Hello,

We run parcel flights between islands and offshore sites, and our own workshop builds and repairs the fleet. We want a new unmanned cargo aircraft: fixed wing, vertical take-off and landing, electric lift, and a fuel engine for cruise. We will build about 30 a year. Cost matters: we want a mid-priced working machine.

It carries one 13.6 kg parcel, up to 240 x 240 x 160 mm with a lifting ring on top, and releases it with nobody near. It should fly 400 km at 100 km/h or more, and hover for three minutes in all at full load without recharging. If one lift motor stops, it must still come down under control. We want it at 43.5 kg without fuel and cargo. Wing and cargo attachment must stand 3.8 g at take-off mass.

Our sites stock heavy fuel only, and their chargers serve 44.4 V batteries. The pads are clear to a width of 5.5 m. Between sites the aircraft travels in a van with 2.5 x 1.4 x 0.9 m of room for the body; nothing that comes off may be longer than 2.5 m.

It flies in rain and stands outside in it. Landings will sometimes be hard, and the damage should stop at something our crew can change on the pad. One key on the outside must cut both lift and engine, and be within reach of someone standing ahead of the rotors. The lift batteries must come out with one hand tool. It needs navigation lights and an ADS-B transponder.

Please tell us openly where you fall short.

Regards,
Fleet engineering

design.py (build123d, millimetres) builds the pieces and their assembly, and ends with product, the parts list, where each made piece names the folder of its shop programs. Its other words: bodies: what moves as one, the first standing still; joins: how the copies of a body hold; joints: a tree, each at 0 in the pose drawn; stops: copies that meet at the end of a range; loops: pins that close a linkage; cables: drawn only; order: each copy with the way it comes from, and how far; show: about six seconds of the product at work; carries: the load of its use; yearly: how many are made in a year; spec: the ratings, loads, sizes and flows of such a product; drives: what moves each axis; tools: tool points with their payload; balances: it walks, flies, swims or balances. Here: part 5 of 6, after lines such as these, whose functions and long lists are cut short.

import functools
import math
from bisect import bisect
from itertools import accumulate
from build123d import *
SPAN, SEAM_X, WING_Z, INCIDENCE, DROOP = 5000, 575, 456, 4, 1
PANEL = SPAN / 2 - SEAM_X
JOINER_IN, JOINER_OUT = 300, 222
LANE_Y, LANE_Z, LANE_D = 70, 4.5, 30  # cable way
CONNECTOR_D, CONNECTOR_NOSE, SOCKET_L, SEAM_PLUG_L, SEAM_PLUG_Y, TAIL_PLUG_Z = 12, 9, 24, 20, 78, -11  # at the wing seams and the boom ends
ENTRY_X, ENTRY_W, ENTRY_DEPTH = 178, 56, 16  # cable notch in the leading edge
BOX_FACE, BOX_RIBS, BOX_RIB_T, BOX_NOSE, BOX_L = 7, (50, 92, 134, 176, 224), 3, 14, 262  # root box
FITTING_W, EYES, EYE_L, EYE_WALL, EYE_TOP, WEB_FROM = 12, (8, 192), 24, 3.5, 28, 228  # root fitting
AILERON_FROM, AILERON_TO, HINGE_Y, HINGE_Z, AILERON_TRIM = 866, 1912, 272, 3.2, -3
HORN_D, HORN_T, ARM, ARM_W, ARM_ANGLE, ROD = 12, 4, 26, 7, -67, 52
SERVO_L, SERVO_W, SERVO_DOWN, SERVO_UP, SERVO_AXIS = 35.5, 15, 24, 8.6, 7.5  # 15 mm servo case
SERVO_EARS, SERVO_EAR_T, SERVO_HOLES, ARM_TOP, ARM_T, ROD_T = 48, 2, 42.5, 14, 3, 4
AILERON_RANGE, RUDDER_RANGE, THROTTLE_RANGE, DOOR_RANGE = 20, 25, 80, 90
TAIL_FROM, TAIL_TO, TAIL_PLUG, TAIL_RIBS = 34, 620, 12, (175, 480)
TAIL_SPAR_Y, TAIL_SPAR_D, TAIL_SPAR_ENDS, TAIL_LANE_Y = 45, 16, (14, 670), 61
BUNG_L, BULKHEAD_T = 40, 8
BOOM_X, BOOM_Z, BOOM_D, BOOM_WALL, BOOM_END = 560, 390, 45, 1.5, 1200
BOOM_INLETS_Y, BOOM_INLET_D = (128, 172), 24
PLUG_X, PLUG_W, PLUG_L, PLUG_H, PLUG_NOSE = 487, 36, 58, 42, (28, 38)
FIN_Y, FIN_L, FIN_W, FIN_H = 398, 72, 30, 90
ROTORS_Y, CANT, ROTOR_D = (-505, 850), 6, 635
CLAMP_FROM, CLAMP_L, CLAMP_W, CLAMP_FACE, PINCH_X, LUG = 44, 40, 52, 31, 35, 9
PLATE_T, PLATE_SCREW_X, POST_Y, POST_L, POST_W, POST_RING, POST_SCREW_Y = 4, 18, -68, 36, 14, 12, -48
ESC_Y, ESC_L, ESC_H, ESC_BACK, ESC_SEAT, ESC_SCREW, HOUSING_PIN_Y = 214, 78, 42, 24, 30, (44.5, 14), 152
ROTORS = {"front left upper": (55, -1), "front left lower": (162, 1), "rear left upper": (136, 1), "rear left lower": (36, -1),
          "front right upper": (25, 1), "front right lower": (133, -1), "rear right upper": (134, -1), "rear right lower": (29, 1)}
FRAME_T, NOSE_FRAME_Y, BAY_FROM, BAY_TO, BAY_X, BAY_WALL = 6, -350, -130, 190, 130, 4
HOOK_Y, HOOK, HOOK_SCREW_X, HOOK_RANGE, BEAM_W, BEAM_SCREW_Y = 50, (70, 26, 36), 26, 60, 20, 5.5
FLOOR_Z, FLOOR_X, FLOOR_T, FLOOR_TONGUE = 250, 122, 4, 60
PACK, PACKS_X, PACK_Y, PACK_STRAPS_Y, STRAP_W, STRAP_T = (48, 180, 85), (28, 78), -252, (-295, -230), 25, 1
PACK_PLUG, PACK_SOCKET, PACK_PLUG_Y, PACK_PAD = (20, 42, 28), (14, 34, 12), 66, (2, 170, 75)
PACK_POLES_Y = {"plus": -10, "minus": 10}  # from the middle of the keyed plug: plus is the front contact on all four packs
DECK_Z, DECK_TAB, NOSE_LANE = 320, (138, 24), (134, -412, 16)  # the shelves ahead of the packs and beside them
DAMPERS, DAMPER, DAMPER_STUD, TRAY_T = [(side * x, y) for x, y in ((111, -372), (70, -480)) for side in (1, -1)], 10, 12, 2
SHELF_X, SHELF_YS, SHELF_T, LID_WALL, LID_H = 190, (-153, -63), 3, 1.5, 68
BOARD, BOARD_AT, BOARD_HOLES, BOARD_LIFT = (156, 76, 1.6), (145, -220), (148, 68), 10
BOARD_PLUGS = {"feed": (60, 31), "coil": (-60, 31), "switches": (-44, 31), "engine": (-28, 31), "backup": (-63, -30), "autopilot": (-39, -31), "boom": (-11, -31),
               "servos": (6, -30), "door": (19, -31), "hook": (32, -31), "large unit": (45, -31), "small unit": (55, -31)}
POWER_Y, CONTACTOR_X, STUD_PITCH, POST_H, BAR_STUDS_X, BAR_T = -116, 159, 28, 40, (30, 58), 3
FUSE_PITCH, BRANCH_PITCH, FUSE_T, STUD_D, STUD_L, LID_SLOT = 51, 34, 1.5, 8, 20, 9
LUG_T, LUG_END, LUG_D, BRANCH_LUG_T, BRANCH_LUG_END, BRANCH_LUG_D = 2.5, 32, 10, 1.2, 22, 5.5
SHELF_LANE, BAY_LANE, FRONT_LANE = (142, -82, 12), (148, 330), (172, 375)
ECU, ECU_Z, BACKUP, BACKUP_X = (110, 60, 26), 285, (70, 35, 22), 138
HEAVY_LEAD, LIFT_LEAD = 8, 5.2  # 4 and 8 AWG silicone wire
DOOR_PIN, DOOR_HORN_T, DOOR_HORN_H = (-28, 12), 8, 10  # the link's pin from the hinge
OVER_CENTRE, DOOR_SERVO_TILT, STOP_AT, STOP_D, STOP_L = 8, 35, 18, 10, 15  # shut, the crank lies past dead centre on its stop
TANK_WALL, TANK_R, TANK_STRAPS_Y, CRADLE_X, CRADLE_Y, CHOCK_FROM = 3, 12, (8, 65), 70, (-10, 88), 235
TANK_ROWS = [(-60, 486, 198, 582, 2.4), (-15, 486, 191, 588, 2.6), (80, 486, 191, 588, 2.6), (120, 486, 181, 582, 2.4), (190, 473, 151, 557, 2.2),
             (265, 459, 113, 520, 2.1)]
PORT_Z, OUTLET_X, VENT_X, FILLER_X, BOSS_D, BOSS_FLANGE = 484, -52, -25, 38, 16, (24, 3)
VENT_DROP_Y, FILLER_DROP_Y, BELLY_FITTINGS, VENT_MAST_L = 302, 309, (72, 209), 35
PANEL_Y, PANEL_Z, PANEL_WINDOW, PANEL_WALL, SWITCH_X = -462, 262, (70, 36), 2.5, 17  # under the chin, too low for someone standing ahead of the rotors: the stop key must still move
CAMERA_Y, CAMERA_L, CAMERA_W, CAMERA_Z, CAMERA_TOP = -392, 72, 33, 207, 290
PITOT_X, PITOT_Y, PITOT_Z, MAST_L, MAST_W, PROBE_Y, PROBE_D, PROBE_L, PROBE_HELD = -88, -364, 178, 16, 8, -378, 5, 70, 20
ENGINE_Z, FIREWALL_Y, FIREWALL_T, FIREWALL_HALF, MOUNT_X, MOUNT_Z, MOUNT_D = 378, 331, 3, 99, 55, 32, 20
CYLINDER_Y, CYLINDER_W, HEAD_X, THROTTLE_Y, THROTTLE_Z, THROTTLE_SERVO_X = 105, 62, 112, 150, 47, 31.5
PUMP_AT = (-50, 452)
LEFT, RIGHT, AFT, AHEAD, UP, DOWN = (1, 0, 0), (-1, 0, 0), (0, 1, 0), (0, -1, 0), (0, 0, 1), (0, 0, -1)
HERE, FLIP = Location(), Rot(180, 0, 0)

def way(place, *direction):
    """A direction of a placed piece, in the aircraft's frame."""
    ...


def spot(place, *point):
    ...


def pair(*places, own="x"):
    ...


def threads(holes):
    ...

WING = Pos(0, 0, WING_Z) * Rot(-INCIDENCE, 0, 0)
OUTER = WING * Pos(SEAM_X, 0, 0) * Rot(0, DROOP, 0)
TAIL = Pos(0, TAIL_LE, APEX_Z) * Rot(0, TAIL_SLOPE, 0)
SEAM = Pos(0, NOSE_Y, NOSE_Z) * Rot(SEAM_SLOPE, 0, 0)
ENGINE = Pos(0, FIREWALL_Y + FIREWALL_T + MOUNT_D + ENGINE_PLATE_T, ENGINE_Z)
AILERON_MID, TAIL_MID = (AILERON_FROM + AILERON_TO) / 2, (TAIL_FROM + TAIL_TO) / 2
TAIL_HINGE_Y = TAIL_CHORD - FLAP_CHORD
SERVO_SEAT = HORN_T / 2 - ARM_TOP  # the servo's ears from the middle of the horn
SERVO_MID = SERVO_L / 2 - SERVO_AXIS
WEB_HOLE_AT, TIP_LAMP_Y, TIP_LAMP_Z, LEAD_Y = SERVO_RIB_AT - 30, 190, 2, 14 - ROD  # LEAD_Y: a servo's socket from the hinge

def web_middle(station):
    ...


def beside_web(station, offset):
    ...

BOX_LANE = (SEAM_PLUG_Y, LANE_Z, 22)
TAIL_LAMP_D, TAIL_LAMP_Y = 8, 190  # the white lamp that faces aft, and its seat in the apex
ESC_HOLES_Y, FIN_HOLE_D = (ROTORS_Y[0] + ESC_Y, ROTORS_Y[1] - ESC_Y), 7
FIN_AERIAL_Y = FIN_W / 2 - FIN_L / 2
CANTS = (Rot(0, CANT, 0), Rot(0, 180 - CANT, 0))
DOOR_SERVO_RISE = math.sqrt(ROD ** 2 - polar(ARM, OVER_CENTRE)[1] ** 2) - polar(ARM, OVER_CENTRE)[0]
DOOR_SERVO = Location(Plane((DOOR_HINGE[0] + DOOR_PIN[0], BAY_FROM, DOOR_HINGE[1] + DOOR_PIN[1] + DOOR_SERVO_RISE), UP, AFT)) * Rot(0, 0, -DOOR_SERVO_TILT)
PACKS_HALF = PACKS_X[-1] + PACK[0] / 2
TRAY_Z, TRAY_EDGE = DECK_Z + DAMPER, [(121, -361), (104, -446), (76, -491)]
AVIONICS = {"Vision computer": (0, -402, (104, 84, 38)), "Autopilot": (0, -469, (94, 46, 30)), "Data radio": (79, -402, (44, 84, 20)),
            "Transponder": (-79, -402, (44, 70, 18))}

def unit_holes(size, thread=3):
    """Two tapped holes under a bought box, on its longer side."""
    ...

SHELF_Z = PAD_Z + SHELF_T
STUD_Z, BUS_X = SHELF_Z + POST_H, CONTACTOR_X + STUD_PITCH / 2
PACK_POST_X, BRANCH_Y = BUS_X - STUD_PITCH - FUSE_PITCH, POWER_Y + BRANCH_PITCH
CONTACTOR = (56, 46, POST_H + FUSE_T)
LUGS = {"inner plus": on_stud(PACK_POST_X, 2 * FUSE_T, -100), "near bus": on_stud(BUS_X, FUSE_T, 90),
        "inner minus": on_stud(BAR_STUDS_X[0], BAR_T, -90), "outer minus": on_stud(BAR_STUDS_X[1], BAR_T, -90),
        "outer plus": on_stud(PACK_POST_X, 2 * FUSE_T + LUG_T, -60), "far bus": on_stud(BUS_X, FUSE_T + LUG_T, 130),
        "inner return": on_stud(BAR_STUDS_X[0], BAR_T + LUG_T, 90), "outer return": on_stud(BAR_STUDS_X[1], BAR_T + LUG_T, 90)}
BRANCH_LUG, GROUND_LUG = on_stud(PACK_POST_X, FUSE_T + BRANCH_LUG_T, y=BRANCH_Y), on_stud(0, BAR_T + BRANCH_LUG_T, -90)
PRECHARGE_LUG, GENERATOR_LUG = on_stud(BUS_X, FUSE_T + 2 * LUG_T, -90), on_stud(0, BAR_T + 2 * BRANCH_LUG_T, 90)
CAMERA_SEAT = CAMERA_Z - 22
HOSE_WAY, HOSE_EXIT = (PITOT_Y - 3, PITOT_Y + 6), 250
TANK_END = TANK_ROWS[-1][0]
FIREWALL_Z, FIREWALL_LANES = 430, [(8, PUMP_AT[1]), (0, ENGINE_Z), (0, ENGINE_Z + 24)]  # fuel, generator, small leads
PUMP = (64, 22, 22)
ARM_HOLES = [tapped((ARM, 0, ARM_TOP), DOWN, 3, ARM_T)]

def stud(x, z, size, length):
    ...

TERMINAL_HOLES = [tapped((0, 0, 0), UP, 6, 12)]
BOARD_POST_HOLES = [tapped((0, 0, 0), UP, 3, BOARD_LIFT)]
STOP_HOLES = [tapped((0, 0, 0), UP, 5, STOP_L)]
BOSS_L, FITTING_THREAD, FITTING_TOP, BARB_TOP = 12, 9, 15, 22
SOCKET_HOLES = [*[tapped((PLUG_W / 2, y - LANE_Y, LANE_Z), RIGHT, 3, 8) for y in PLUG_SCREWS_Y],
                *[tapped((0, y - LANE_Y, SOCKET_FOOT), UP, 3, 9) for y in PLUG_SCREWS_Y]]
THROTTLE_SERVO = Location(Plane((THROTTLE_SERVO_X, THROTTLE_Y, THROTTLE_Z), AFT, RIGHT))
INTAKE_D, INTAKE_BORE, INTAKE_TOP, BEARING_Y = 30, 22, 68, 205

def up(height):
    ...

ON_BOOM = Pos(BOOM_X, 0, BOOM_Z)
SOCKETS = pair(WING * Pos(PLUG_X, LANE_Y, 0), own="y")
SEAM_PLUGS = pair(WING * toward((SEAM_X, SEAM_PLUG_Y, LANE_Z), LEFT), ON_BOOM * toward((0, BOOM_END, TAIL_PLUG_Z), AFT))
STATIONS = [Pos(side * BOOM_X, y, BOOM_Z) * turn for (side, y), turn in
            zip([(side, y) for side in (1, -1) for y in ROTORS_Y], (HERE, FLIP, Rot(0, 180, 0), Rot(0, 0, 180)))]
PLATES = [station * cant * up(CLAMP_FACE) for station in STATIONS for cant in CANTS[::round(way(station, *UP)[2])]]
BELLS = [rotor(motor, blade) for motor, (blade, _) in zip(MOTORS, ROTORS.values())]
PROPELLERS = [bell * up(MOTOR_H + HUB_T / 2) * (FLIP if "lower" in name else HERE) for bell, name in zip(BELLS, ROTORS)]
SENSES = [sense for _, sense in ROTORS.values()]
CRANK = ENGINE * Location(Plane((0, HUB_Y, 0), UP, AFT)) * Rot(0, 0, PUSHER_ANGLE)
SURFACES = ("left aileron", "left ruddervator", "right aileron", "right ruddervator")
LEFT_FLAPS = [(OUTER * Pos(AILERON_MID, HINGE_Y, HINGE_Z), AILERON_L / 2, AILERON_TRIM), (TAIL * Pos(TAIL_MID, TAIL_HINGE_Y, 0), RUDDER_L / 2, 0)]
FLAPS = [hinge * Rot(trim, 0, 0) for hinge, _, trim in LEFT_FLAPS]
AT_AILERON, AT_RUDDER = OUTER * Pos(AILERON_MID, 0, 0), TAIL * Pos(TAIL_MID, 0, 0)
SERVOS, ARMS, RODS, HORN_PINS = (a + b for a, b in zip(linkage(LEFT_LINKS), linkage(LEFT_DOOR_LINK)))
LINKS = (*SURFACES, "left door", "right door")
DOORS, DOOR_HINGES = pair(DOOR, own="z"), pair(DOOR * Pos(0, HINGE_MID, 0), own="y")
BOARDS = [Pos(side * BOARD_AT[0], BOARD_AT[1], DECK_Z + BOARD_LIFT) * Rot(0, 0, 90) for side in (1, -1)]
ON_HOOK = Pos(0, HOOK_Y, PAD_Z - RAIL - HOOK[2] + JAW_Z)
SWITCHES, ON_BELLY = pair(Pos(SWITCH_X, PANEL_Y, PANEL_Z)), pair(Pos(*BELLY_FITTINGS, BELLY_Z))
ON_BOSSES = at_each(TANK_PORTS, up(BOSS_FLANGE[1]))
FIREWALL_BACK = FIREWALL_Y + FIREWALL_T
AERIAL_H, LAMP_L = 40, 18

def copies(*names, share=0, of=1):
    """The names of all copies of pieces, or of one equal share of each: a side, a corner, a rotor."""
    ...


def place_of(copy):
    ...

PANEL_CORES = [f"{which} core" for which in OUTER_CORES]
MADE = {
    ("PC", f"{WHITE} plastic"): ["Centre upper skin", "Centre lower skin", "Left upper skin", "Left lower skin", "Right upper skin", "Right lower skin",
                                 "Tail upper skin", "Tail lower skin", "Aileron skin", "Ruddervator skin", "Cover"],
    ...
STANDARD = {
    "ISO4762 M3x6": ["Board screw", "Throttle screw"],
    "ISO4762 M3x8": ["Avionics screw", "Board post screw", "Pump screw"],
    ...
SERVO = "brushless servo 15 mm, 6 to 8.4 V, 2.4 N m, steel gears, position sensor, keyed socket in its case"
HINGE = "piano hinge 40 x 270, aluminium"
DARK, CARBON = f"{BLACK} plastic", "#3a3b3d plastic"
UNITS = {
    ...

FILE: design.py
    **{name: (f"{sold}, FKM", "rubber", "black rubber", grams, []) for name, sold, grams in (
        ("Grommet", "grommet 13 x 16 x 3", 0.8), ("Inlet grommet", "grommet 21 x 24 x 1.5", 1.1),
        ("Controller bush", "flush cable bush 13 x 16 x 1.5", 0.3), ("Fin grommet", "grommet 4 x 7 x 1.5", 0.26))},
    "Servo": (SERVO, "aluminium", DARK, 42, []),
    "Servo arm": (SERVO, "aluminium", "aluminium", 5, threads(ARM_HOLES)),
    "Throttle servo": (SERVO, "aluminium", DARK, 42, []),
    "Throttle servo shaft": (SERVO, "steel", "steel", 3, []),
    "Pushrod": ("pushrod M3 with two 4 mm rod ends, 52 between centres", "steel", "steel", 6, []),
    "Arm screw": ("shoulder screw 4 x 4, M3 x 3", "steel", "steel", 1, [stud(0, 0, 3, -ARM_T)]),
    "Horn screw": ("shoulder screw 4 x 4, M3 x 10", "steel", "steel", 1.4, [stud(0, 0, 3, -HORN_T - 6)]),
    "Door stop": ("aluminium round spacer M5 x 15, threaded, outside 10", "aluminium", "aluminium", 2.4, threads(STOP_HOLES)),
    "Hinge bush": ("flanged plain bush 5 x 7 x 5, flange 11, plastic", "filled pa6 with solid lubricant", "dark grey plastic", 0.22, []),
    "Fixed leaf": (HINGE, "aluminium", "aluminium", 25, []),
    "Door leaf": (HINGE, "aluminium", "aluminium", 18, []),
    "Lift pack": ("lithium polymer battery 12S 44.4 V 6.2 Ah 40C in a hard case with socket, protection board and thermistor", "lithium polymer", "#27384f plastic", 1650, []),
    "Backup pack": ("lithium polymer battery 2S 7.4 V 2.2 Ah with protection board and thermistor", "lithium polymer", "#27384f plastic", 110, []),
    "Pack plug": ("anti-spark battery plug, two 250 A contacts, keyed", "PA6", "#e0b020 plastic", 40, []),
    "Pack pad": ("self-adhesive silicone foam pad 170 x 75 x 2", "foam", "grey foam", 6, []),
    "Cover seal": ("self-adhesive closed-cell EPDM foam angle 5 x 6 with a 1.2 lip, 1320 long", "foam", "grey foam", 8, []),
    "Backup strap": ("hook-and-loop strap 25 x 200", "fabric", "black fabric", 4, []),
    "Pack strap": ("hook-and-loop strap 25 x 450", "fabric", "black fabric", 10, []),
    "Tank strap": ("hook-and-loop strap 25 x 950", "fabric", "black fabric", 20, []),
    "Contactor": ("sealed DC contactor 60 V 400 A, 48 V 6 W coil, auxiliary contact, M8 studs", "PA6", DARK, 350,
                  [*threads(unit_holes(CONTACTOR, 5)), *(stud(side * STUD_PITCH / 2, CONTACTOR[2], STUD_D, STUD_L) for side in (1, -1))]),
    "Main fuse": ("MEGA bolt-down fuse 70 V 400 A, M8", "copper", "tin", 18, []),
    "Branch fuse": ("bolt-down fuse 58 V 30 A, M8", "copper", "tin", 8, []),
    "Terminal post": ("insulated terminal post 40 high, M8 stud, M6 foot", "bakelite", "#8a2a1e plastic", 25, [*threads(TERMINAL_HOLES), stud(0, POST_H, STUD_D, STUD_L)]),
    "Ring terminal": ("ring terminal 25 mm2, M8", "copper, tinned", "tin", 10, []),
    "Branch terminal": ("ring terminal 6 mm2, M8", "copper, tinned", "tin", 2.4, []),
    "Seam socket": ("blind-mate socket 12 mm, eight floating 3 A contacts, keyed", "PA6", DARK, 5, []),
    "Seam plug": ("blind-mate plug 12 mm, eight 3 A contacts, keyed", "PA6", DARK, 5, []),
    "Boom socket": ("hybrid panel socket, four 250 A and twelve 5 A contacts, keyed", "PA6", DARK, 90, threads(SOCKET_HOLES)),
    "Boom plug": ("hybrid cable plug, four 250 A and twelve 5 A contacts, keyed", "PA6", DARK, 95, []),
    "Arming switch": ("sealed arming stop switch with key, M12, two poles, 60 V 5 A", "brass", "#b3201a plastic", 20, [stud(0, 0, 12, 24)]),
    "Master switch": ("sealed key switch, M12, two changeover poles, 60 V 1 A", "brass", DARK, 20, [stud(0, 0, 12, 24)]),
    "Board post": ("brass spacer M3 x 10, tapped through", "brass", "brass", 1.6, threads(BOARD_POST_HOLES)),
    "Damper": ("silicone gel mount 10 x 10, 6 N/mm, two M4 studs", "steel and silicone rubber", "black rubber", 4, [stud(0, 0, 4, -DAMPER_STUD), stud(0, DAMPER, 4, DAMPER_STUD)]),
    **{name: (sold, "aluminium", finish, grams, threads(unit_holes(AVIONICS[name][2]))) for name, sold, finish, grams in (
        ("Vision computer", "vision computer 12 V 15 W with heat sink", DARK, 330),
        ("Autopilot", "autopilot 5 V 4 W with two supply inputs, two CAN ports, inertial units, barometer and airspeed sensor", "#d9661f plastic", 120),
        ("Data radio", "data radio and LTE modem 12 V 8 W with aerials", "aluminium", 110),
        ("Transponder", "ADS-B transponder 12 V 3 W with aerial", DARK, 60))},
    "Camera": ("downward camera module 5 V 1 W with lens", "aluminium", DARK, 35, []),
    "Pitot probe": ("pitot-static probe 5 x 70 with two hose nipples", "stainless steel", "steel", 8, []),
    "Satellite aerial": ("satellite receiver with helical aerial and CAN output, 5 V 1 W", "ABS", DARK, 30, []),
    "Tip lamp": ("LED navigation lamp 8 mm, 12 V 0.5 W", "PC", "clear", 2, []),
    "Beacon": ("LED anti-collision lamp 12 mm, 12 V 1 W", "PC", "clear", 4, []),
    "Tail lamp": ("LED navigation lamp 8 mm, white, 12 V 0.5 W", "PC", "clear", 2, []),
}
PIECES = {
    **{name: {"folder": name.lower().replace(" ", "_"), "material": material, "finish": finish} for (material, finish), names in MADE.items() for name in names},
    **{name: {"bought": sold} for sold, names in STANDARD.items() for name in names},
    **{name: {"bought": sold, "material": material, "finish": finish, "grams": grams, **({"threads": tapped_holes} if tapped_holes else {})}
       for name, (sold, material, finish, grams, tapped_holes) in UNITS.items()},
}


# ---------------------------------------------------------------- Bodies, joints and drives


def side(k, *names):
    return copies(*names, share=k, of=2)


def corner(k, *names):
    return copies(*names, share=k, of=4)


def at_rotor(k, *names):
    return copies(*names, share=k, of=8)


def at_link(k, *names):
    return copies(*names, share=k, of=6)


def propeller_of(k):
    return f"{'CCW' if SENSES[k] > 0 else 'CW'} propeller-{SENSES[:k + 1].count(SENSES[k])}"


def flap_parts(k, part):
    return side(k // 2, f"{('Aileron', 'Ruddervator')[k % 2]} {part}")


def hinge(name, on, place, axis=UP, **more):
    return {"name": name, "type": "hinge", "on": on, "moves": name, "at": spot(place, 0, 0, 0), "axis": way(place, *axis), **more}


BODIES = {
    "airframe": ["Hull-1"],
    **{f"{name} rotor": [*at_rotor(k, "Motor bell", "Propeller washer", "Propeller screw"), propeller_of(k)] for k, name in enumerate(ROTORS)},
    "pusher": copies("Crankshaft", "Pusher propeller", "Pusher washer", "Pusher screw"),
    "throttle": copies("Throttle butterfly", "Throttle servo shaft"),
    "hook": copies("Hook jaw"),
    **{name: [*flap_parts(k, "skin"), *flap_parts(k, "tube"), *corner(k, "Horn", "End rib", "Hinge pin", "Horn nut"), *at_link(k, "Horn screw")]
       for k, name in enumerate(SURFACES)},
    **{name: [*side(k, "Cargo door", "Door leaf", "Door horn", "Door screw", "Door horn screw"), *at_link(4 + k, "Horn screw")]
       for k, name in enumerate(LINKS[4:])},
    **{f"{name} crank": at_link(k, "Servo arm", "Arm screw") for k, name in enumerate(LINKS)},
    **{f"{name} rod": at_link(k, "Pushrod") for k, name in enumerate(LINKS)},
}
OPEN_PIN = Vector(*DOOR_PIN).rotate(Axis.Z, DOOR_RANGE) - Vector(*DOOR_PIN) - Vector(0, DOOR_SERVO_RISE)  # from the servo's axis
CRANK_TRAVEL = round(OVER_CENTRE + 180 + math.degrees(math.atan2(OPEN_PIN.X, -OPEN_PIN.Y)
                                                      - math.acos((ARM ** 2 + OPEN_PIN.length ** 2 - ROD ** 2) / (2 * ARM * OPEN_PIN.length))), 1)
JOINTS = [
    *[hinge(f"{name} rotor", "airframe", place) for name, place in zip(ROTORS, PROPELLERS)],
    hinge("pusher", "airframe", CRANK, DOWN),
    hinge("throttle", "airframe", ENGINE * THROTTLE_SERVO, range=[0, THROTTLE_RANGE]),
    hinge("hook", "airframe", ON_HOOK, AHEAD, range=[0, HOOK_RANGE]),
    *[hinge(name, "airframe", place, LEFT, range=[-reach - trim, reach - trim])
      for name, place, (reach, trim) in zip(SURFACES, pair(*FLAPS), [(AILERON_RANGE, AILERON_TRIM), (RUDDER_RANGE, 0)] * 2)],
    *[hinge(f"{name} crank", "airframe", place) for name, place in zip(SURFACES, ARMS)],
    *[hinge(name, "airframe", place, axis) for name, place, axis in zip(LINKS[4:], DOORS, (AHEAD, AFT))],
    *[hinge(f"{name} crank", "airframe", place, axis, range=[0, CRANK_TRAVEL]) for name, place, axis in zip(LINKS[4:], ARMS[4:], (DOWN, UP))],
    *[hinge(f"{name} rod", f"{name} crank", place * up(ROD_T / 2)) for name, place in zip(LINKS, RODS)],
]
LOOPS = [{"between": [f"{name} rod", name], "at": spot(place, 0, 0, ROD_T / 2), "axis": way(place, *UP)} for name, place in zip(LINKS, HORN_PINS)]
STOPS = [{"joint": f"{name} crank", "at": 0, "between": [*at_link(4 + k, "Servo arm"), *side(k, "Door stop")]} for k, name in enumerate(LINKS[4:])]
SERVO_DRIVE = {"rated": 1, "peak": 2.4, "speed": 400}
DRIVES = [
    *[{"joint": f"{name} rotor", "by": at_rotor(k, "Motor stator", "Motor bell"), "rated": 4, "peak": 6.6, "speed": 32700} for k, name in enumerate(ROTORS)],
    {"joint": "pusher", "by": copies("Engine", "Crankshaft"), "rated": 4, "peak": 5.4, "speed": 42000},
    {"joint": "throttle", "by": copies("Throttle servo", "Throttle servo shaft"), **SERVO_DRIVE},
    {"joint": "hook", "by": copies("Cargo hook", "Hook jaw"), **SERVO_DRIVE},
    # A flap's servo turns its crank, and the parallelogram passes that on 1:1; the drive is named at the flap's hinge
    *[{"joint": name if name in SURFACES else f"{name} crank", "by": at_link(k, "Servo", "Servo arm"), **SERVO_DRIVE} for k, name in enumerate(LINKS)],
]


# ---------------------------------------------------------------- Joins


def joined(firsts, seconds, how="glue"):
    return [[a, b, how] for a in firsts for b in seconds]


def matched(first, second, how="glue"):
    return [[a, b, how] for a, b in zip(copies(first), copies(second))]


def hand(k, *names):
    return [f"{('Left', 'Right')[k]} {name}-1" for name in names]


BOOM_GROMMETS = ("Inlet grommet", "Controller bush", "Fin grommet")


def side_joins(k):
    ribs, skins = [*hand(k, "root box"), *side(k, "Hinge rib", "Wing servo rib", "Wing hatch rib")], hand(k, "upper skin", "lower skin")
    tail_ribs, stubs = side(k, "Tail rib", "Tail servo rib", "Tail hatch rib"), ["Apex-1", *hand(k, "tail fitting")]
    tail_skins, seats = side(k, "Tail upper skin", "Tail lower skin"), [*side(k, "Hinge rib", "Tip rib"), *stubs]
    return [*joined(ribs[1:], side(k, "Spar web", "Spar cap")), *joined([*ribs, *hand(k, *PANEL_CORES)], skins), *joined(side(k, "Spar web"), side(k, "Spar cap")),
            *joined(hand(k, "root fitting"), [*side(k, "Spar web", "Spar cap", "Joiner"), ribs[0]]), *joined(side(k, "Tail core"), tail_skins),
            *joined(side(k, "Rear spar", "Tip rib"), skins), *joined(side(k, "Rear spar"), [*ribs[1:], *side(k, "Tip rib")]),
            *joined(side(k, "Dowel"), ribs[:1]), [*skins, "glue"], [*tail_skins, "glue"],
            *joined([*tail_ribs, *stubs], [*side(k, "Tail spar", "Tail rear spar"), *tail_skins]), *joined(side(k, "Tail rear spar"), tail_skins),
            *[[bush, seat, "glue"] for bush, seat in zip(side(k, "Hinge bush"), seats)],
            *[[piece, seat, "glue"] for piece, seat in zip(side(k, "Hinge fork", "Seam socket", "Seam plug"),
                                                           [*side(k, "Rear spar", "Tail rear spar", "Boom rib", "Boom bung"), ribs[0], stubs[1]])],
            *joined(side(k, "Boom"), side(k, "Leg socket", "Fin", "Controller housing", "Boom bung")),
            *joined(side(k, "Boom"), side(k, "Motor clamp", "Saddle", "Saddle cap"), "clamp"),
            *joined(side(k, *BOOM_GROMMETS[:2]), side(k, "Boom"), "snap"),
            *joined(side(k, "Fin grommet"), side(k, "Boom"), "press"),  # its lips hold it in the wall
            *joined(side(k, "Pack strap"), [*side(k, "Lift pack"), "Battery floor-1"], "tie"), *joined(side(k, "Pack pad"), side(k, "Lift pack")[:1]),
            *joined(side(k, "Backup strap"), [*side(k, "Backup pack"), "Nose frame-1"], "tie"),
            *joined(side(k, "Board shelf"), copies("Nose frame", "Front frame", "Hull")), *joined(hand(k, "root fairing"), ["Centre upper skin-1"]),
            [*side(k, "Saddle pin"), side(k, "Saddle")[0], "press"],
            *joined(hand(k, "nose tab", "side tab"), ["Hull-1"]), *joined(side(k, "Bay wall"), [*copies("Front frame", "Rear frame", "Hull"), *side(k, "Wing rail")])]


def flap_joins(k):
    return [*joined(corner(k, "Horn", "End rib"), [*flap_parts(k, "skin"), *flap_parts(k, "tube")]), [*flap_parts(k, "skin"), "glue"]]


JOINS = [
    *joined(copies("Centre rib", "Root rib", "Boom rib"), copies("Centre spar", "Rear tube", "Centre upper skin", "Centre lower skin")),
    *joined(copies("Centre nose core", "Centre rear core"), copies("Centre upper skin", "Centre lower skin")),
    *matched("Leg pin", "Leg socket", "press"), *matched("Clamp pin", "Motor clamp", "press"), *matched("Housing pin", "Controller housing"),
    *joined(copies("Centre lower skin", "Root block", "Tank cradle", "Tank chock"), ["Centre upper skin-1"]),
    *side_joins(0), *side_joins(1), *[join for k in range(4) for join in flap_joins(k)],
    *matched("Hinge pin", "End rib"), *matched("Tip lamp", "Tip rib"), *matched("Beacon", "Apex"), *matched("Tail lamp", "Apex"),
    *matched("Foot", "Leg"), *matched("Satellite aerial", "Fin"), *matched("Camera", "Camera housing"), *matched("Pitot probe", "Pitot mast"),
    *joined(copies("Nose frame", "Front frame", "Rear frame", "Nose shelf", "Switch panel", "Cover seal"), ["Hull-1"]),
    *joined(copies("Nose frame", "Front frame"), ["Battery floor-1"]), *matched("Nose shelf", "Nose frame"),
    # The inserts are melted in
    *[[insert, tab, "press"] for insert, tab in zip(copies("Latch insert"), [*hand(0, "nose tab", "side tab"), *hand(1, "nose tab", "side tab"), "Rear tab-1"])],
    *joined(copies("Tank strap"), ["Tank-1"], "tie"),
    *joined(["Tank strap-1"], copies("Tank cradle"), "linked"),  # the second strap is shut in between the cradles and the wing
    *joined(copies("Grommet"), ["Firewall-1"], "snap"), *joined(copies("Tank boss"), ["Tank-1"], "weld"),
    *matched("Pack plug", "Lift pack", "press"),  # held by its sprung contacts and pulled by hand
    *matched("Air box", "Engine", "press"),  # its neck has a worm clip
    *matched("Throttle servo shaft", "Throttle butterfly", "press"),  # a spline that slides in
]


# ---------------------------------------------------------------- Order of assembly


def put(names, come=UP, travel=80):
    return [{"put": list(names), "from": list(come), "travel": travel}]


def each(names, come=UP, travel=80):
    return [step for name in names for step in put([name], come, travel)]


def fit(names, own=UP, travel=25):
    """Copies that go in along an axis of their own; those that share it go in one step."""
    steps = {}
    for name in names:
        steps.setdefault(tuple(round(v, 6) for v in way(place_of(name), *own)), []).append(name)
    return [step for come, together in steps.items() for step in put(together, come, travel)]


def group(name, steps, come=UP, travel=80):
    return [{"group": name, "steps": steps}, *put([f"@{name}"], come, travel)]


def sided(k, direction):
    return (direction[0] * (1, -1)[k], *direction[1:])


def flap_steps(k):
    place, half = pair(*FLAPS)[k], LEFT_FLAPS[k % 2][1]
    upper, lower = flap_parts(k, "skin")
    return [*put(corner(k, "Hinge fork")), *put(corner(k, "Horn"), way(place, *AFT)), *put(flap_parts(k, "tube"), way(place, *LEFT), half + 30),
            *fit(corner(k, "End rib"), LEFT), *fit(corner(k, "Hinge pin")), *fit([upper]), *fit([lower], UP, 40)]


def link_steps(k):
    return [*fit(at_link(k, "Pushrod"), UP, 6), *fit(at_link(k, "Arm screw", "Horn screw"), UP, 15)]


def closing_steps(k, below):
    hatch = [*put(hand(k // 2, f"{('wing', 'tail')[k % 2]} hatch")), *put(at_link(k, "Servo", "Servo arm"), [-v for v in below], 50), *fit(corner(k, "Servo screw"))]
    return [*group(f"{SURFACES[k]} hatch", hatch, below, 40), *fit(corner(k, "Hatch screw")), *link_steps(k), *fit(corner(k, "Horn nut"), UP, 8)]


def outer_wing_steps(k):
    out, above, below, aft = (sided(k, way(OUTER, *direction)) for direction in (LEFT, UP, DOWN, AFT))
    hinge_bush, tip_bush = corner(2 * k, "Hinge bush")
    aileron = f"{SURFACES[2 * k]} parts"
    return [*put(side(k, "Spar web")), *put(hand(k, "root fitting"), above), *put([*hand(k, "root box"), *side(k, "Hinge rib", "Wing servo rib", "Wing hatch rib")], above),
            *fit(side(k, "Spar cap"), UP, 80), *fit(side(k, "Spar screw")), *put(side(k, "Rear spar"), aft), *put(hand(k, *PANEL_CORES), above),
            *put([*side(k, "Joiner", "Dowel"), *corner(2 * k, "Seam plug")], sided(k, RIGHT), JOINER_OUT + 10), *fit([hinge_bush]),
            {"group": aileron, "steps": flap_steps(2 * k)}, {"put": [f"@{aileron}"], "path": [[10 * v for v in out], [80 * v for v in aft]]},
            *group(f"wing tip {k + 1}", [*put(side(k, "Tip rib")), *fit([tip_bush]), *fit(side(k, "Tip lamp"))], out),
            *put(hand(k, "lower skin"), below), *put(hand(k, "upper skin"), above), *closing_steps(2 * k, below)]


def tail_half_steps(k):
    out, above, below = (sided(k, way(TAIL, *direction)) for direction in (LEFT, UP, DOWN))
    apex_bush, end_bush = corner(2 * k + 1, "Hinge bush")
    inner, outer = side(k, "Tail rib")
    return [*put(side(k, "Tail spar"), out), *fit(side(k, "Apex screw")), *each([inner, *side(k, "Tail servo rib", "Tail hatch rib"), outer], out, TAIL_SPAR_ENDS[1]),
            *put(side(k, "Tail rear spar"), AFT), *fit([apex_bush]), *group(f"{SURFACES[2 * k + 1]} parts", flap_steps(2 * k + 1), out, TAIL_TO),
            *group(f"tail end {k + 1}", [*put(hand(k, "tail fitting")), *fit([end_bush]), *put(corner(2 * k + 1, "Seam plug"), AHEAD, 90)], out, 120),
            *put(side(k, "Tail core"), AHEAD), *put(side(k, "Tail lower skin"), below), *put(side(k, "Tail upper skin"), above), *closing_steps(2 * k + 1, below)]


def station_steps(k):
    nose, end, tail = way(STATIONS[k], *AHEAD), ("Front", "Rear")[k % 2], k % 2 * (BOOM_END - ROTORS_Y[1])
    steps = [*put(corner(k, "Controller housing"), nose, tail + 300), *fit(corner(k, "Housing pin"), DOWN), *fit(corner(k, "Speed controller")),
             *fit(corner(k, "Controller screw")), *put(corner(k, "Motor clamp"), nose, tail + 100), *fit(corner(k, "Clamp pin"), DOWN), *fit(corner(k, "Pinch screw"))]
    for n in (2 * k, 2 * k + 1):
        axis = way(PLATES[n], *UP)
        steps += group(f"motor {n + 1}", [*put(at_rotor(n, "Motor plate")), *put(at_rotor(n, "Motor stator", "Motor bell"), axis), *fit(at_rotor(n, "Motor screw"))], axis)
    return [*steps, *put(corner(k, "Nose post"), nose, tail + 40), *fit(corner(k, "Plate screw")),
            *fit(side(k // 2, f"{end} outer shell"), LEFT, 70), *fit(side(k // 2, f"{end} inner shell"), RIGHT, 70),
            *fit(corner(k, "Pod screw"), UP, 50), *fit(corner(k, "Pod nose screw"))]


def boom_steps(k):
    front, rear = side(k, "Leg socket")
    return [*put(side(k, "Boom")), *put([front], AHEAD, 420), *put([rear], AFT, 760), *fit(side(k, "Leg pin"), DOWN), *fit(side(k, *BOOM_GROMMETS)),
            *group(f"fin {k + 1}", [*put(side(k, "Fin")), *put(side(k, "Satellite aerial"), DOWN, FIN_H)]),
            *station_steps(2 * k), *station_steps(2 * k + 1), *each([*side(k, "Boom bung"), *corner(2 * k + 1, "Seam socket")], AFT),
            *put(side(k, "Leg"), DOWN), *put(side(k, "Foot"), DOWN), *fit(side(k, "Leg bolt"), UP, 35), *fit(side(k, "Leg nut"))]


def door_steps(k):
    crank = [*put(at_link(4 + k, "Servo", "Servo arm"), AFT, 40), *fit(side(k, "Door servo screw")), *fit(side(k, "Door servo nut")),
             *fit(side(k, "Door stop")), *fit(side(k, "Stop screw"))]
    door = [*put(side(k, "Cargo door")), *put(side(k, "Door horn")), *fit(side(k, "Door horn screw")), *put(side(k, "Fixed leaf", "Door leaf")),
            *fit(side(k, "Door screw"))]
    return [*crank, *group(f"door {k + 1}", door, DOWN), *fit(side(k, "Leaf screw")), *fit(side(k, "Leaf nut")), *link_steps(4 + k)]


def centre_wing_steps():
    steps = put(copies("Centre spar", "Rear tube"))
    for k in (0, 1):
        out, (inner, *ribs) = sided(k, LEFT), side(k, "Centre rib")
        steps += [*each([inner, *side(k, "Root rib"), *ribs], out, SEAM_X), *put(side(k, "Boom socket"), sided(k, RIGHT), 40), *fit(side(k, "Socket screw")),
                  *each([*side(k, "Boom rib"), *corner(2 * k, "Seam socket")], out)]
    return [*steps, *put(copies("Centre nose core", "Centre rear core"), way(WING, *UP)), *put(["Centre lower skin-1"], DOWN), *put(["Centre upper skin-1"]),
            *fit(copies("Root block"), AHEAD), *put(copies("Tank cradle", "Tank chock", "Left root fairing", "Right root fairing")),
            *put(copies("Saddle"), DOWN), *fit(copies("Saddle screw")), *fit(copies("Saddle pin"), DOWN)]


def shelf_steps():
    lugs, small = copies("Ring terminal"), copies("Branch terminal")
    return [*put(["Power shelf-1"]), *put(copies("Contactor", "Terminal post")), *fit(copies("Contactor screw", "Terminal screw")), *put(copies("Branch fuse", "Negative bar")),
            *put([*copies("Main fuse"), *small[:6:2]]), *put([*lugs[:4], *lugs[8:12], *small[1:6:2]]), *put([*lugs[4:8], *lugs[12:]]), *put(small[6:]), *fit(copies("Stud nut"))]


def board_shelf_steps(k):
    return group(f"board shelf {k + 1}", [*put(side(k, "Board shelf")), *put(side(k, "Board post")), *fit(side(k, "Board post screw"))], AHEAD)


def hull_steps():
    hull = [*put(["Hull-1"]), *put(["Switch panel-1"]), *put(copies("Arming switch", "Master switch", "Filler coupling", "Vent mast"), DOWN, 60),
            *fit(copies("Switch nut", "Belly nut"), UP, 30)]
    steps = [{"group": "hull", "steps": hull}, {"put": ["@hull"], "path": [[0, 0, -6], way(SEAM, 0, 0, -320)]},
             *group("camera", [*put(["Camera housing-1"]), *put(["Camera-1"], UP, 120)], UP, 240), *put(["Pitot mast-1"], DOWN, 120), *fit(["Pitot probe-1"]),
             *fit(copies("Nose screw")), *group("nose shelf", [*put(["Nose shelf-1"]), *put(copies("Damper")), *fit(copies("Damper nut"))], UP, 120)]
    for k, tab in enumerate([*hand(0, "nose tab", "side tab"), *hand(1, "nose tab", "side tab")]):
        steps += group(f"latch {k + 1}", [*put([tab]), *fit([f"Latch insert-{k + 1}"])], UP, 60)
    return [*steps, *put(["Cover seal-1"], way(SEAM, *UP), 60)]


def engine_steps():
    firewall = [*put(["Firewall-1"]), *fit(copies("Grommet")), *put(["Fuel pump-1"], AHEAD), *fit(copies("Pump screw")),
                *group("rear latch", [*put(["Rear tab-1"]), *fit(["Latch insert-5"])], AHEAD), *fit(copies("Rear tab screw"))]
    engine = [*put(copies("Engine", "Crankshaft", "Throttle butterfly")), *put(["Engine plate-1"], AHEAD), *fit(copies("Engine screw"))]
    return [*group("firewall", firewall, AFT), *put(copies("Engine mount"), AFT), *group("engine", engine, AFT), *fit(copies("Mount screw")),
            *put(copies("Throttle servo", "Throttle servo shaft"), LEFT, 40), *fit(copies("Throttle screw")),
            *fit(copies("Cooling shroud"), LEFT, 110), *fit(copies("Shroud screw")), *put(["Air box-1"])]


ORDER = [
    *put(["Rear frame-1"]), *put(copies("Engine controller", "Engine strut"), AFT), *put(copies("Cross bar"), AHEAD),
    *fit(copies("Cross bar screw", "Engine controller screw"), UP, 35), *put(copies("Bay wall"), AHEAD), *put(copies("Wing rail")), *fit(copies("Rail screw")),
    *put(["Front frame-1"], AHEAD), *door_steps(0), *door_steps(1), *put(["Link guard-1"], AFT, 40), *fit(copies("Guard screw")),
    *group("hook beam", [*put(["Hook beam-1"]), *put(copies("Cargo hook", "Hook jaw"), DOWN), *fit(copies("Hook screw"))]), *fit(copies("Beam screw"), UP, 30),
    *put(["Battery floor-1"], AHEAD), *board_shelf_steps(0), *board_shelf_steps(1), *put(["Nose frame-1"], AHEAD), *hull_steps(),
    *put(copies("Power board", "Backup pack"), UP, 140), *fit(copies("Board screw")),
    *group("avionics", [*put(["Avionics tray-1"]), *put(copies(*AVIONICS)), *fit(copies("Avionics screw"))]), *fit(copies("Tray nut")),
    *group("power", shelf_steps()), *fit(copies("Shelf screw")), *put(["Terminal lid-1"]), *fit(copies("Lid screw"), UP, 90),
    *group("centre wing", centre_wing_steps()), *fit(copies("Wing bolt"), UP, 70),
    *group("tank", [*put(["Tank-1"]), *fit(copies("Tank boss")), *fit(copies("Tank outlet", "Tank vent", "Tank inlet"))]), {"put": copies("Tank strap"), "in_place": "tied"},
    *engine_steps(),
    *group("left boom", boom_steps(0), DOWN), *group("right boom", boom_steps(1), DOWN), *put(copies("Saddle cap"), DOWN, 40), *fit(copies("Cap screw")),
    *fit(copies("Boom plug"), DOWN), *fit(copies("Plug screw"), UP, 55),
    *group("tail", [*put(["Apex-1"]), *fit(["Beacon-1", "Tail lamp-1"]), *tail_half_steps(0), *tail_half_steps(1)], AFT), *fit(copies("Tail bolt"), UP, 75), *fit(copies("Tail nut")),
    *group("left wing", outer_wing_steps(0), LEFT, JOINER_IN + 10), *group("right wing", outer_wing_steps(1), RIGHT, JOINER_IN + 10), *fit(copies("Lock screw")),
    *[step for k, bell in enumerate(BELLS) for step in each([propeller_of(k), *at_rotor(k, "Propeller washer")], way(bell, *UP), 30)], *fit(copies("Propeller screw")),
    *each(copies("Pusher propeller", "Pusher washer"), AFT, 30), *fit(copies("Pusher screw"), UP, 35),
    *put(copies("Lift pack")[::2], UP, 200), *put(copies("Pack pad"), UP, 200), *put(copies("Lift pack")[1::2], UP, 200),
    {"put": copies("Pack strap", "Backup strap"), "in_place": "tied"}, *fit(copies("Pack plug")),
    *put(["Cover-1"], UP, 200), *fit(copies("Latch washer")), *fit(copies("Latch screw")),
]


# ---------------------------------------------------------------- Cables


def cable(d, colour, *corners):
    """A lead along straight runs between corners, each bent to a radius of a little over three diameters."""
    corners = [Vector(*point) for point in corners]
    runs = [b - a for a, b in zip(corners, corners[1:])]
    reaches = [0, *(3.2 * d * math.tan(math.radians(a.get_angle(b) / 2)) + 0.5 for a, b in zip(runs, runs[1:])), 0]
    shares = [min(1, 0.98 * run.length / (a + b or 1)) for run, a, b in zip(runs, reaches, reaches[1:])]
    through = [(corners[0], runs[0])]
    for k, (point, a, b) in enumerate(zip(corners[1:], runs, runs[1:])):
        reach = reaches[k + 1] * min(shares[k:k + 2])
        through += [(point - a.normalized() * reach, a), (point + b.normalized() * reach, b)]
    through.append((corners[-1], runs[-1]))
    return {"d": d, "finish": f"{colour} rubber", "through": [["airframe", list(at), list(along.normalized())] for at, along in through]}


def both(d, colour, *corners):
    return [cable(d, colour, *[sided(k, point) for point in corners]) for k in (0, 1)]


def on(place, *points):
    return [spot(place, *point) for point in points]


def from_lug(name, to_y):
    """Straight out of a heavy terminal on the left side, as far as to_y."""
    end, along = Vector(spot(LUGS[name], LUG_END, 0, LUG_D / 2)), Vector(way(LUGS[name], *LEFT))
    return [tuple(end), tuple(end + along * ((to_y - end.Y) / along.Y))]


def from_small_lug(place, beyond):
    return on(place, (BRANCH_LUG_END, 0, BRANCH_LUG_D / 2), (BRANCH_LUG_END + beyond, 0, BRANCH_LUG_D / 2))


def mirrored(k, *points):
    return [sided(k, point) for point in points]


def pack_lead(pack, x, pole):
    y = PACK_Y + PACK_PLUG_Y + PACK_POLES_Y[pole]
    return both(HEAVY_LEAD, "red" if pole == "plus" else "black", *from_lug(f"{pack} {pole}", y), (x, y, PACK_TOP + 22), (x, y, PACK_TOP))


def into_wing(x, y, z, ahead=-14):
    """From ahead of the notch in the leading edge along the cable way to the left boom socket."""
    return on(WING, (ENTRY_X + x, ahead, 3), (ENTRY_X + x, LANE_Y + y, LANE_Z + z), (PLUG_X - PLUG_W / 2, LANE_Y + y, LANE_Z + z))


def into_boom(inlet, x, z):
    """From the left boom plug through the front (0) or rear (1) inlet to a run inside the boom."""
    turn, face = (1, -1)[inlet], PLUG_L / 2
    start = spot(SOCKETS[0], turn * (8 - x), face, BOOM_Z + z - spot(SOCKETS[0], 0, face, 0)[2])
    return [start, *[(run, BOOM_INLETS_Y[inlet] + turn * x, BOOM_Z + z) for run in (start[0], BOOM_X + x)]]

def controller_lead(d, colour, inlet, out, x, y, z):
    """To the outboard (out 1) or inboard (-1) controller of a pair."""
    at = ESC_HOLES_Y[inlet] + (1, -1)[inlet] * y
    return both(d, colour, *into_boom(inlet, out * x, z), (BOOM_X + out * x, at, BOOM_Z + z), (BOOM_X + out * ESC_BACK, at, BOOM_Z + z))


def phase_lead(station, inboard, k):
    """One of a motor's three wires, side by side through the pod's slot and past the clamp to the stator."""
    z, (climb, level) = (k - 1) * 5.5, ((120, 88), (100, 60))[inboard]
    run = [(33.5, ESC_Y - ESC_L / 2, z), (33.5, 136, z), (30.5 - inboard, climb, z), (30.5 - inboard, level, z + 21.3), (30.5 - inboard, CLAMP_FROM - 4, z + 21.3)]
    return cable(LIFT_LEAD, "black", *on(station * Rot(0, 180 * inboard, 0), *run), spot(station * CANTS[inboard], 29.5, 2 + 10 * k, CLAMP_FACE + PLATE_T))


def from_board(k, plug, z, shift=0):
    """Straight up from a plug on the left (0) or right (1) power board."""
    x, y, top = spot(BOARDS[k], BOARD_PLUGS[plug][0] + shift, BOARD_PLUGS[plug][1], BOARD[2])
    return [(x, y, top), (x, y, z)]


def top_of(name, x=0, y=0, z=392):
    at_x, at_y, size = AVIONICS[name]
    return [(at_x + x, at_y + y, z), (at_x + x, at_y + y, TRAY_Z + TRAY_T + size[2])]


def board_leads(k):
    """The leads of one power board, which all pass beside the lift packs or behind them."""
    def lead(d, colour, plug, z, *left, shift=0, then=()):
        return cable(d, colour, *from_board(k, plug, z, shift), *mirrored(k, *left), *then)

    front, lane_x, (hole_x, hole_y, _), (nose_x, nose_y, _) = SHELF_YS[0] - 12, FRONT_LANE[0], SHELF_LANE, NOSE_LANE
    large, small = (("Data radio", None), ("Vision computer", "Transponder"))[k]
    return [lead(3, "red", "feed", 362, (lane_x - 18, -142, 362), (lane_x - 18, -110, 362), (hole_x - 2.2, hole_y, 390), (hole_x - 2.2, hole_y, 420),
                 *from_small_lug(BRANCH_LUG * FLIP, hole_x - 2.2 - PACK_POST_X - BRANCH_LUG_END)[::-1], shift=-4),
            cable(3, "black", *from_board(k, "feed", 410), sided(k, (20, front + 7, 410)), *from_small_lug(GROUND_LUG * (FLIP, HERE)[k], 27)[::-1]),
            lead(2.5, "red", "feed", 415, *from_small_lug(PRECHARGE_LUG, 27)[::-1], shift=4),
            lead(3.5, "black", "coil", 400, (BUS_X, front - 20, SHELF_Z + 14), (BUS_X, POWER_Y - CONTACTOR[1] / 2, SHELF_Z + 14)),
            lead(5, "black", "boom", 420, (ENTRY_X + 23, front, 445), *into_wing(23, -12, -3)),
            lead(3.5, "black", "servos", 428, (ENTRY_X + 23, front, 452), *into_wing(23, -12, 3)),
            lead(3, "black", "door", 352, (PACKS_HALF + 12, -150, 352), (52, -150, 352), *on(DOOR_SERVO, (SERVO_MID + 55, 0, -16), (SERVO_MID + SERVO_L / 2, 0, -16))),
            lead(3, "black", "engine", 378, (lane_x, -150, 378), (lane_x, -110, 378), *to_controller(4, 4, 20)),
            lead(5, "black", "autopilot", 404, (PACKS_HALF + 10, NOSE_FRAME_Y, 404), (70, -400, 404), then=top_of("Autopilot", (30, -30)[k], 12, 400)),
            *[lead(2.5, "black", "switches", 398, (nose_x + x, NOSE_FRAME_Y, 398), (nose_x + x, nose_y + 3, 398), (nose_x + x, nose_y + 3, 302), (switch, PANEL_Y + x, 302),
                   (switch, PANEL_Y + x, PANEL_Z + 24), shift=x) for x, switch in ((2, SWITCH_X + 2), (-2, 2 - SWITCH_X))],
            *[lead(2, colour, "backup", 408, (BACKUP_X + 10 + x, NOSE_FRAME_Y + 11, 408), (BACKUP_X + 10 + x, NOSE_FRAME_Y + 11, DECK_Z + BACKUP[0]), shift=x)
              for colour, x in (("red", -2), ("black", 2))],
            *[lead(3, "black", plug, z, (PACKS_HALF + 8, NOSE_FRAME_Y + 10, z), then=top_of(name, -44 * (name == "Vision computer"), 28, z))
              for plug, name, z in (("large unit", large, 388), ("small unit", small, 394)) if name]]


def to_controller(x, z, y):
    """Along the outside of the bay, through the rear frame and into the engine controller's left end."""
    return [(BAY_LANE[0] + x, 0, BAY_LANE[1] + z), (BAY_LANE[0] + x, BAY_TO + y, BAY_LANE[1] + z), (105, BAY_TO + y, ECU_Z + 20 + z), (ECU[0] / 2, BAY_TO + y, ECU_Z + 20 + z)]


def by_web(station, offset, z=0):
    return (*beside_web(station, offset), web_middle(station) + z)


def into_panel(offset, z):
    """From the seam plug through the root box, and over to the channel between the nose core and the web."""
    return [*on(SEAM_PLUGS[0], (0, 0, SEAM_PLUG_L), (0, 0, 40)),
            *on(OUTER, (80, BOX_LANE[0], LANE_Z + z), (WEB_FROM + 6, BOX_LANE[0], LANE_Z + z), by_web(BOX_L - 16, -9, z), by_web(BOX_L + 10, -9, z), by_web(BOX_L + 50, offset, z))]


def from_controller(x, z):
    """From the engine controller's back to the grommet at the height z."""
    return [(x, ECU_BACK, ECU_Z + 20), (x, ECU_BACK + 30, ECU_Z + 20), (x / 6, ECU_BACK + 62, z)]


def to_belly(k, port, x, y):
    """From a tank fitting down through the wing, and ahead under the engine struts to its fitting in the belly."""
    return [spot(ON_BOSSES[port], 0, 0, FITTING_TOP), (x, y, PORT_Z), (x, y, 332), sided(k, (BELLY_FITTINGS[0], 245, 285)), *on(ON_BELLY[k], (0, 0, 55), (0, 0, BARB_TOP))]


PACK_TOP = FLOOR_Z + PACK[2] + PACK_PLUG[2]
ECU_BACK, GAP_Y, PUMP_Y, SMALL_LANE = BAY_TO + FRAME_T + ECU[2], FIREWALL_BACK + MOUNT_D / 2, FIREWALL_Y - PUMP[2] + 5, FIREWALL_LANES[2][1]
INTO_TAIL = [*on(SEAM_PLUGS[1], (0, 0, SEAM_PLUG_L), (0, 0, 44)), *on(TAIL, (TAIL_TO + 40, TAIL_LANE_Y + 14, 0), (TAIL_TO - 30, TAIL_LANE_Y + 1, 0))]
SERVO_END = SERVO_SEAT - SERVO_DOWN

# Supply rails
#   44.4 V bus A, 185 A in hover, 415 A for seconds: left pair of lift packs > 400 A fuse > left 400 A contactor > both boom sockets > the four upper controllers.
#   44.4 V bus B, the same: right pair of lift packs > fuse > right contactor > both boom sockets > the four lower controllers.
#   Return: two leads from each boom socket > negative bar > all packs. Each pack plug, 4 AWG lead and 250 A boom contact carries 93 A in hover, 208 A for seconds.
#   A 30 A branch fuse on each pair of packs feeds that side's power board and the engine controller, and takes the generator's 500 W.
#   Each power board, behind its 5 A fuse: 8.3 V 5 A for its side's flight servos, 7.4 V 5 A for door and hook, 12 V 5 A in fused branches, and 5 V from the 8.3 V.
#   Its 2S pack floats on the 8.3 V, and carries servos and autopilot if the lift packs fail; the master switch turns converters and 2S packs off.
#   Each contactor's 48 V coil hangs on its own bus, fuse and pole of the arming switch, with no converter between.
#   Arming first charges the controllers through a 22 ohm PTC; the contactor closes 1.5 s later, and its auxiliary contact tells the autopilot.
#   The arming switch is the stop: it opens both coils, both precharge lines and the engine controller's enable lines.
# Loads
#   8 lift motors, 104 A peak: one 120 A controller each, with 8 AWG plus, minus and three phases, and a CAN lead from the boom plug.
#   2 aileron and 2 ruddervator servos, 2 A peak each: autopilot outputs, by their side's board, boom harness, boom socket and seam plugs.
#   2 door servos and the cargo hook, 2 A peak each: autopilot outputs, by the boards; the hook is on the left one.
#   Throttle servo, injector, ignition and fuel pump, 40 W: engine controller, which either branch feeds and the autopilot commands by CAN.
#   12 V: radio 0.7 A on the left board, vision computer 1.3 A and transponder 0.3 A on the right, lamps 0.2 A on each. The computer feeds the camera.
#   5 V: autopilot 0.8 A from either board; a satellite receiver in each fin, 0.2 A, with its data on that side's CAN.
CABLES = [
    *[lead for pole in PACK_POLES_Y for pack, x in zip(("inner", "outer"), PACKS_X) for lead in pack_lead(pack, x, pole)],
    *both(HEAVY_LEAD, "red", *from_lug("near bus", -54), *into_wing(11, -4.5, 4.5)),
    *[cable(HEAVY_LEAD, "red", *mirrored(k, *from_lug("far bus", -48), (70, y, 467)), *mirrored(1 - k, (70, y, 453), *into_wing(0, -4.5, -4.5, -46)))
      for k, y in ((0, -43), (1, -52))],
    *both(HEAVY_LEAD, "black", *from_lug("outer return", -37), *into_wing(-11, 4.5, 4.5, -37)),
    *both(HEAVY_LEAD, "black", *from_lug("inner return", -27), *into_wing(-22, 4.5, -4.5, -27)),
    *[lead for inlet in (0, 1) for out in (1, -1) for row in ((LIFT_LEAD, "red", 2.8, 0, 2.8), (LIFT_LEAD, "black", 2.8, 0, -2.8), (2.5, "white", 7, 4.4, 0))
      for lead in controller_lead(*row[:2], inlet, out, *row[2:])],
    *[phase_lead(station, inboard, k) for station in STATIONS for inboard in (0, 1) for k in range(3)],
    *board_leads(0), *board_leads(1),
    cable(3, "black", *from_board(0, "hook", 370), (PACKS_HALF + 12, -152, 386), (60, -152, 390), (60, -60, 390), *on(ON_HOOK, (24, -40, 4), (24, -HOOK[1] / 2, 4))),
    *both(4, "black", spot(WING, PLUG_X + PLUG_W / 2, SEAM_PLUG_Y, LANE_Z), spot(SEAM_PLUGS[0], 0, 0, -SOCKET_L)),
    *both(3, "black", *into_panel(-5.5, -1), *on(OUTER, by_web(WEB_HOLE_AT, -5.5), (WEB_HOLE_AT, HINGE_Y + LEAD_Y, HINGE_Z), (AILERON_MID + SERVO_END, HINGE_Y + LEAD_Y, HINGE_Z))),
    *both(2, "black", *into_panel(-4.3, 3), *on(OUTER, by_web(AILERON_TO - 36, -4.3, 2), (AILERON_TO - 14, TIP_LAMP_Y, TIP_LAMP_Z), (PANEL + 4 - LAMP_L, TIP_LAMP_Y, TIP_LAMP_Z))),
    *both(4, "black", *into_boom(1, 0, -7.8), *on(SEAM_PLUGS[1], (0, 0, -2 * BUNG_L), (0, 0, -SOCKET_L))),
    *both(3, "black", *INTO_TAIL, *on(AT_RUDDER, (-70, TAIL_LANE_Y + 1, 0), (-70, TAIL_HINGE_Y + LEAD_Y, 0), (SERVO_END, TAIL_HINGE_Y + LEAD_Y, 0))),
    *[cable(2, "black", *INTO_TAIL, *on(TAIL, (0, TAIL_LANE_Y + 1, 0), (0, y, 0))) for y in (10, TAIL_LAMP_Y)],  # beacon and tail lamp
    *both(3, "black", *into_boom(1, 0, 7.5), *on(ON_BOOM, (0, FIN_Y, 7.5), (0, FIN_Y, 30), (0, FIN_Y + FIN_AERIAL_Y, 36), (0, FIN_Y + FIN_AERIAL_Y, FIN_H - 2 - AERIAL_H))),
    *both(3.5, "red", *from_small_lug(BRANCH_LUG, SHELF_LANE[0] + 2.2 - PACK_POST_X - BRANCH_LUG_END), (SHELF_LANE[0] + 2.2, SHELF_LANE[1], 380), *to_controller(-3, -3, 20)),
    cable(3.5, "black", *from_small_lug(GENERATOR_LUG, 66), (0, -28, 442), (BAY_LANE[0], -28, 442), (BAY_LANE[0], -28, 370), *to_controller(-3, 3, 24)),
    *[cable(3, "black", *top_of("Autopilot", x, 12, 384)[::-1], *top_of(name, *at, 384))
      for name, x, at in (("Vision computer", 12, (44, -30)), ("Data radio", 42, (0, -30)), ("Transponder", -42, (0, -24)))],
    cable(3, "black", (0, CAMERA_Y, CAMERA_SEAT + 26), (0, CAMERA_Y, 304), (NOSE_LANE[0], NOSE_LANE[1] - 3, 304), (NOSE_LANE[0], NOSE_LANE[1] - 3, 386),
          *top_of("Vision computer", 44, -10, 386)),
    *[cable(2.5, "white", (PITOT_X, PROBE_Y, PITOT_Z + 1.3 * turn), *[(PITOT_X, y, z) for y, z in (
        (PITOT_Y + 1.5 - 2 * turn, PITOT_Z + 1.3 * turn), (PITOT_Y + 1.5 - 2 * turn, HOSE_EXIT - 5 - 2 * turn), (PITOT_Y - 24, HOSE_EXIT - 5 - 2 * turn))],
            *[(2 * turn - NOSE_LANE[0], NOSE_LANE[1] - 3, z) for z in (296, 380)], *top_of("Autopilot", 3 * turn - 14, -8, 380)) for turn in (1, -1)],
    cable(6, "black", *from_controller(0, ENGINE_Z), (0, ENGINE.position.Y, ENGINE_Z)),
    *both(3, "black", *from_controller(18, SMALL_LANE - 2), (3, GAP_Y, SMALL_LANE - 2), (HEAD_X - 12, GAP_Y, ENGINE_Z),
          *on(ENGINE, (HEAD_X + 14, 50, 0), (HEAD_X + 14, CYLINDER_Y - 7.5, 0))),
    cable(3, "black", *from_controller(9, SMALL_LANE + 3), (0, GAP_Y, SMALL_LANE + 3), (22, GAP_Y, 434),
          *on(ENGINE, (40, THROTTLE_Y - 40, 52), (43, THROTTLE_Y - SERVO_AXIS, THROTTLE_Z))),
    cable(2.5, "black", *from_controller(-12, 400)[:2],
          *[(VENT_X + 6, y, z) for y, z in ((VENT_DROP_Y, 400), (VENT_DROP_Y, 476), (PUMP_Y + 8, 476), (PUMP_Y + 8, PUMP_AT[1] + PUMP[1] / 2))]),
    # fuel: pick-up, tank to pump, pump to injector, vent riser, vent to its mast under the belly, filler coupling to tank
    cable(5, "yellow", *on(ON_BOSSES[0], (0, 0, -FITTING_THREAD), (0, 0, -33)), (0, TANK_END - 24, TANK_ROWS[-1][1] + 10)),
    cable(5, "yellow", spot(ON_BOSSES[0], 0, 0, FITTING_TOP), *[(OUTLET_X, FIREWALL_Y - PUMP[2] / 2, z) for z in (PORT_Z, PUMP_AT[1] + PUMP[1] / 2)]),
    cable(5, "yellow", (PUMP_AT[0] + PUMP[0] / 2, PUMP_Y - 2, PUMP_AT[1]), (FIREWALL_LANES[0][0], PUMP_Y - 2, PUMP_AT[1]), (FIREWALL_LANES[0][0], GAP_Y + 10, PUMP_AT[1]),
          *on(ENGINE, (6, 50, 56), (0, THROTTLE_Y - INTAKE_D / 2, 56))),
    cable(4, "yellow", *on(ON_BOSSES[1], (0, 0, -FITTING_THREAD), (0, 0, -33)), (0, 30, TANK_ROWS[1][3] - TANK_WALL - 2.5)),
    cable(4, "yellow", *to_belly(1, 1, VENT_X, VENT_DROP_Y)), cable(6, "yellow", *to_belly(0, 2, FILLER_X, FILLER_DROP_Y)),
]


def spin(turns):
    return {f"{name} rotor": sense * 360 * turns for name, sense in zip(ROTORS, SENSES)}
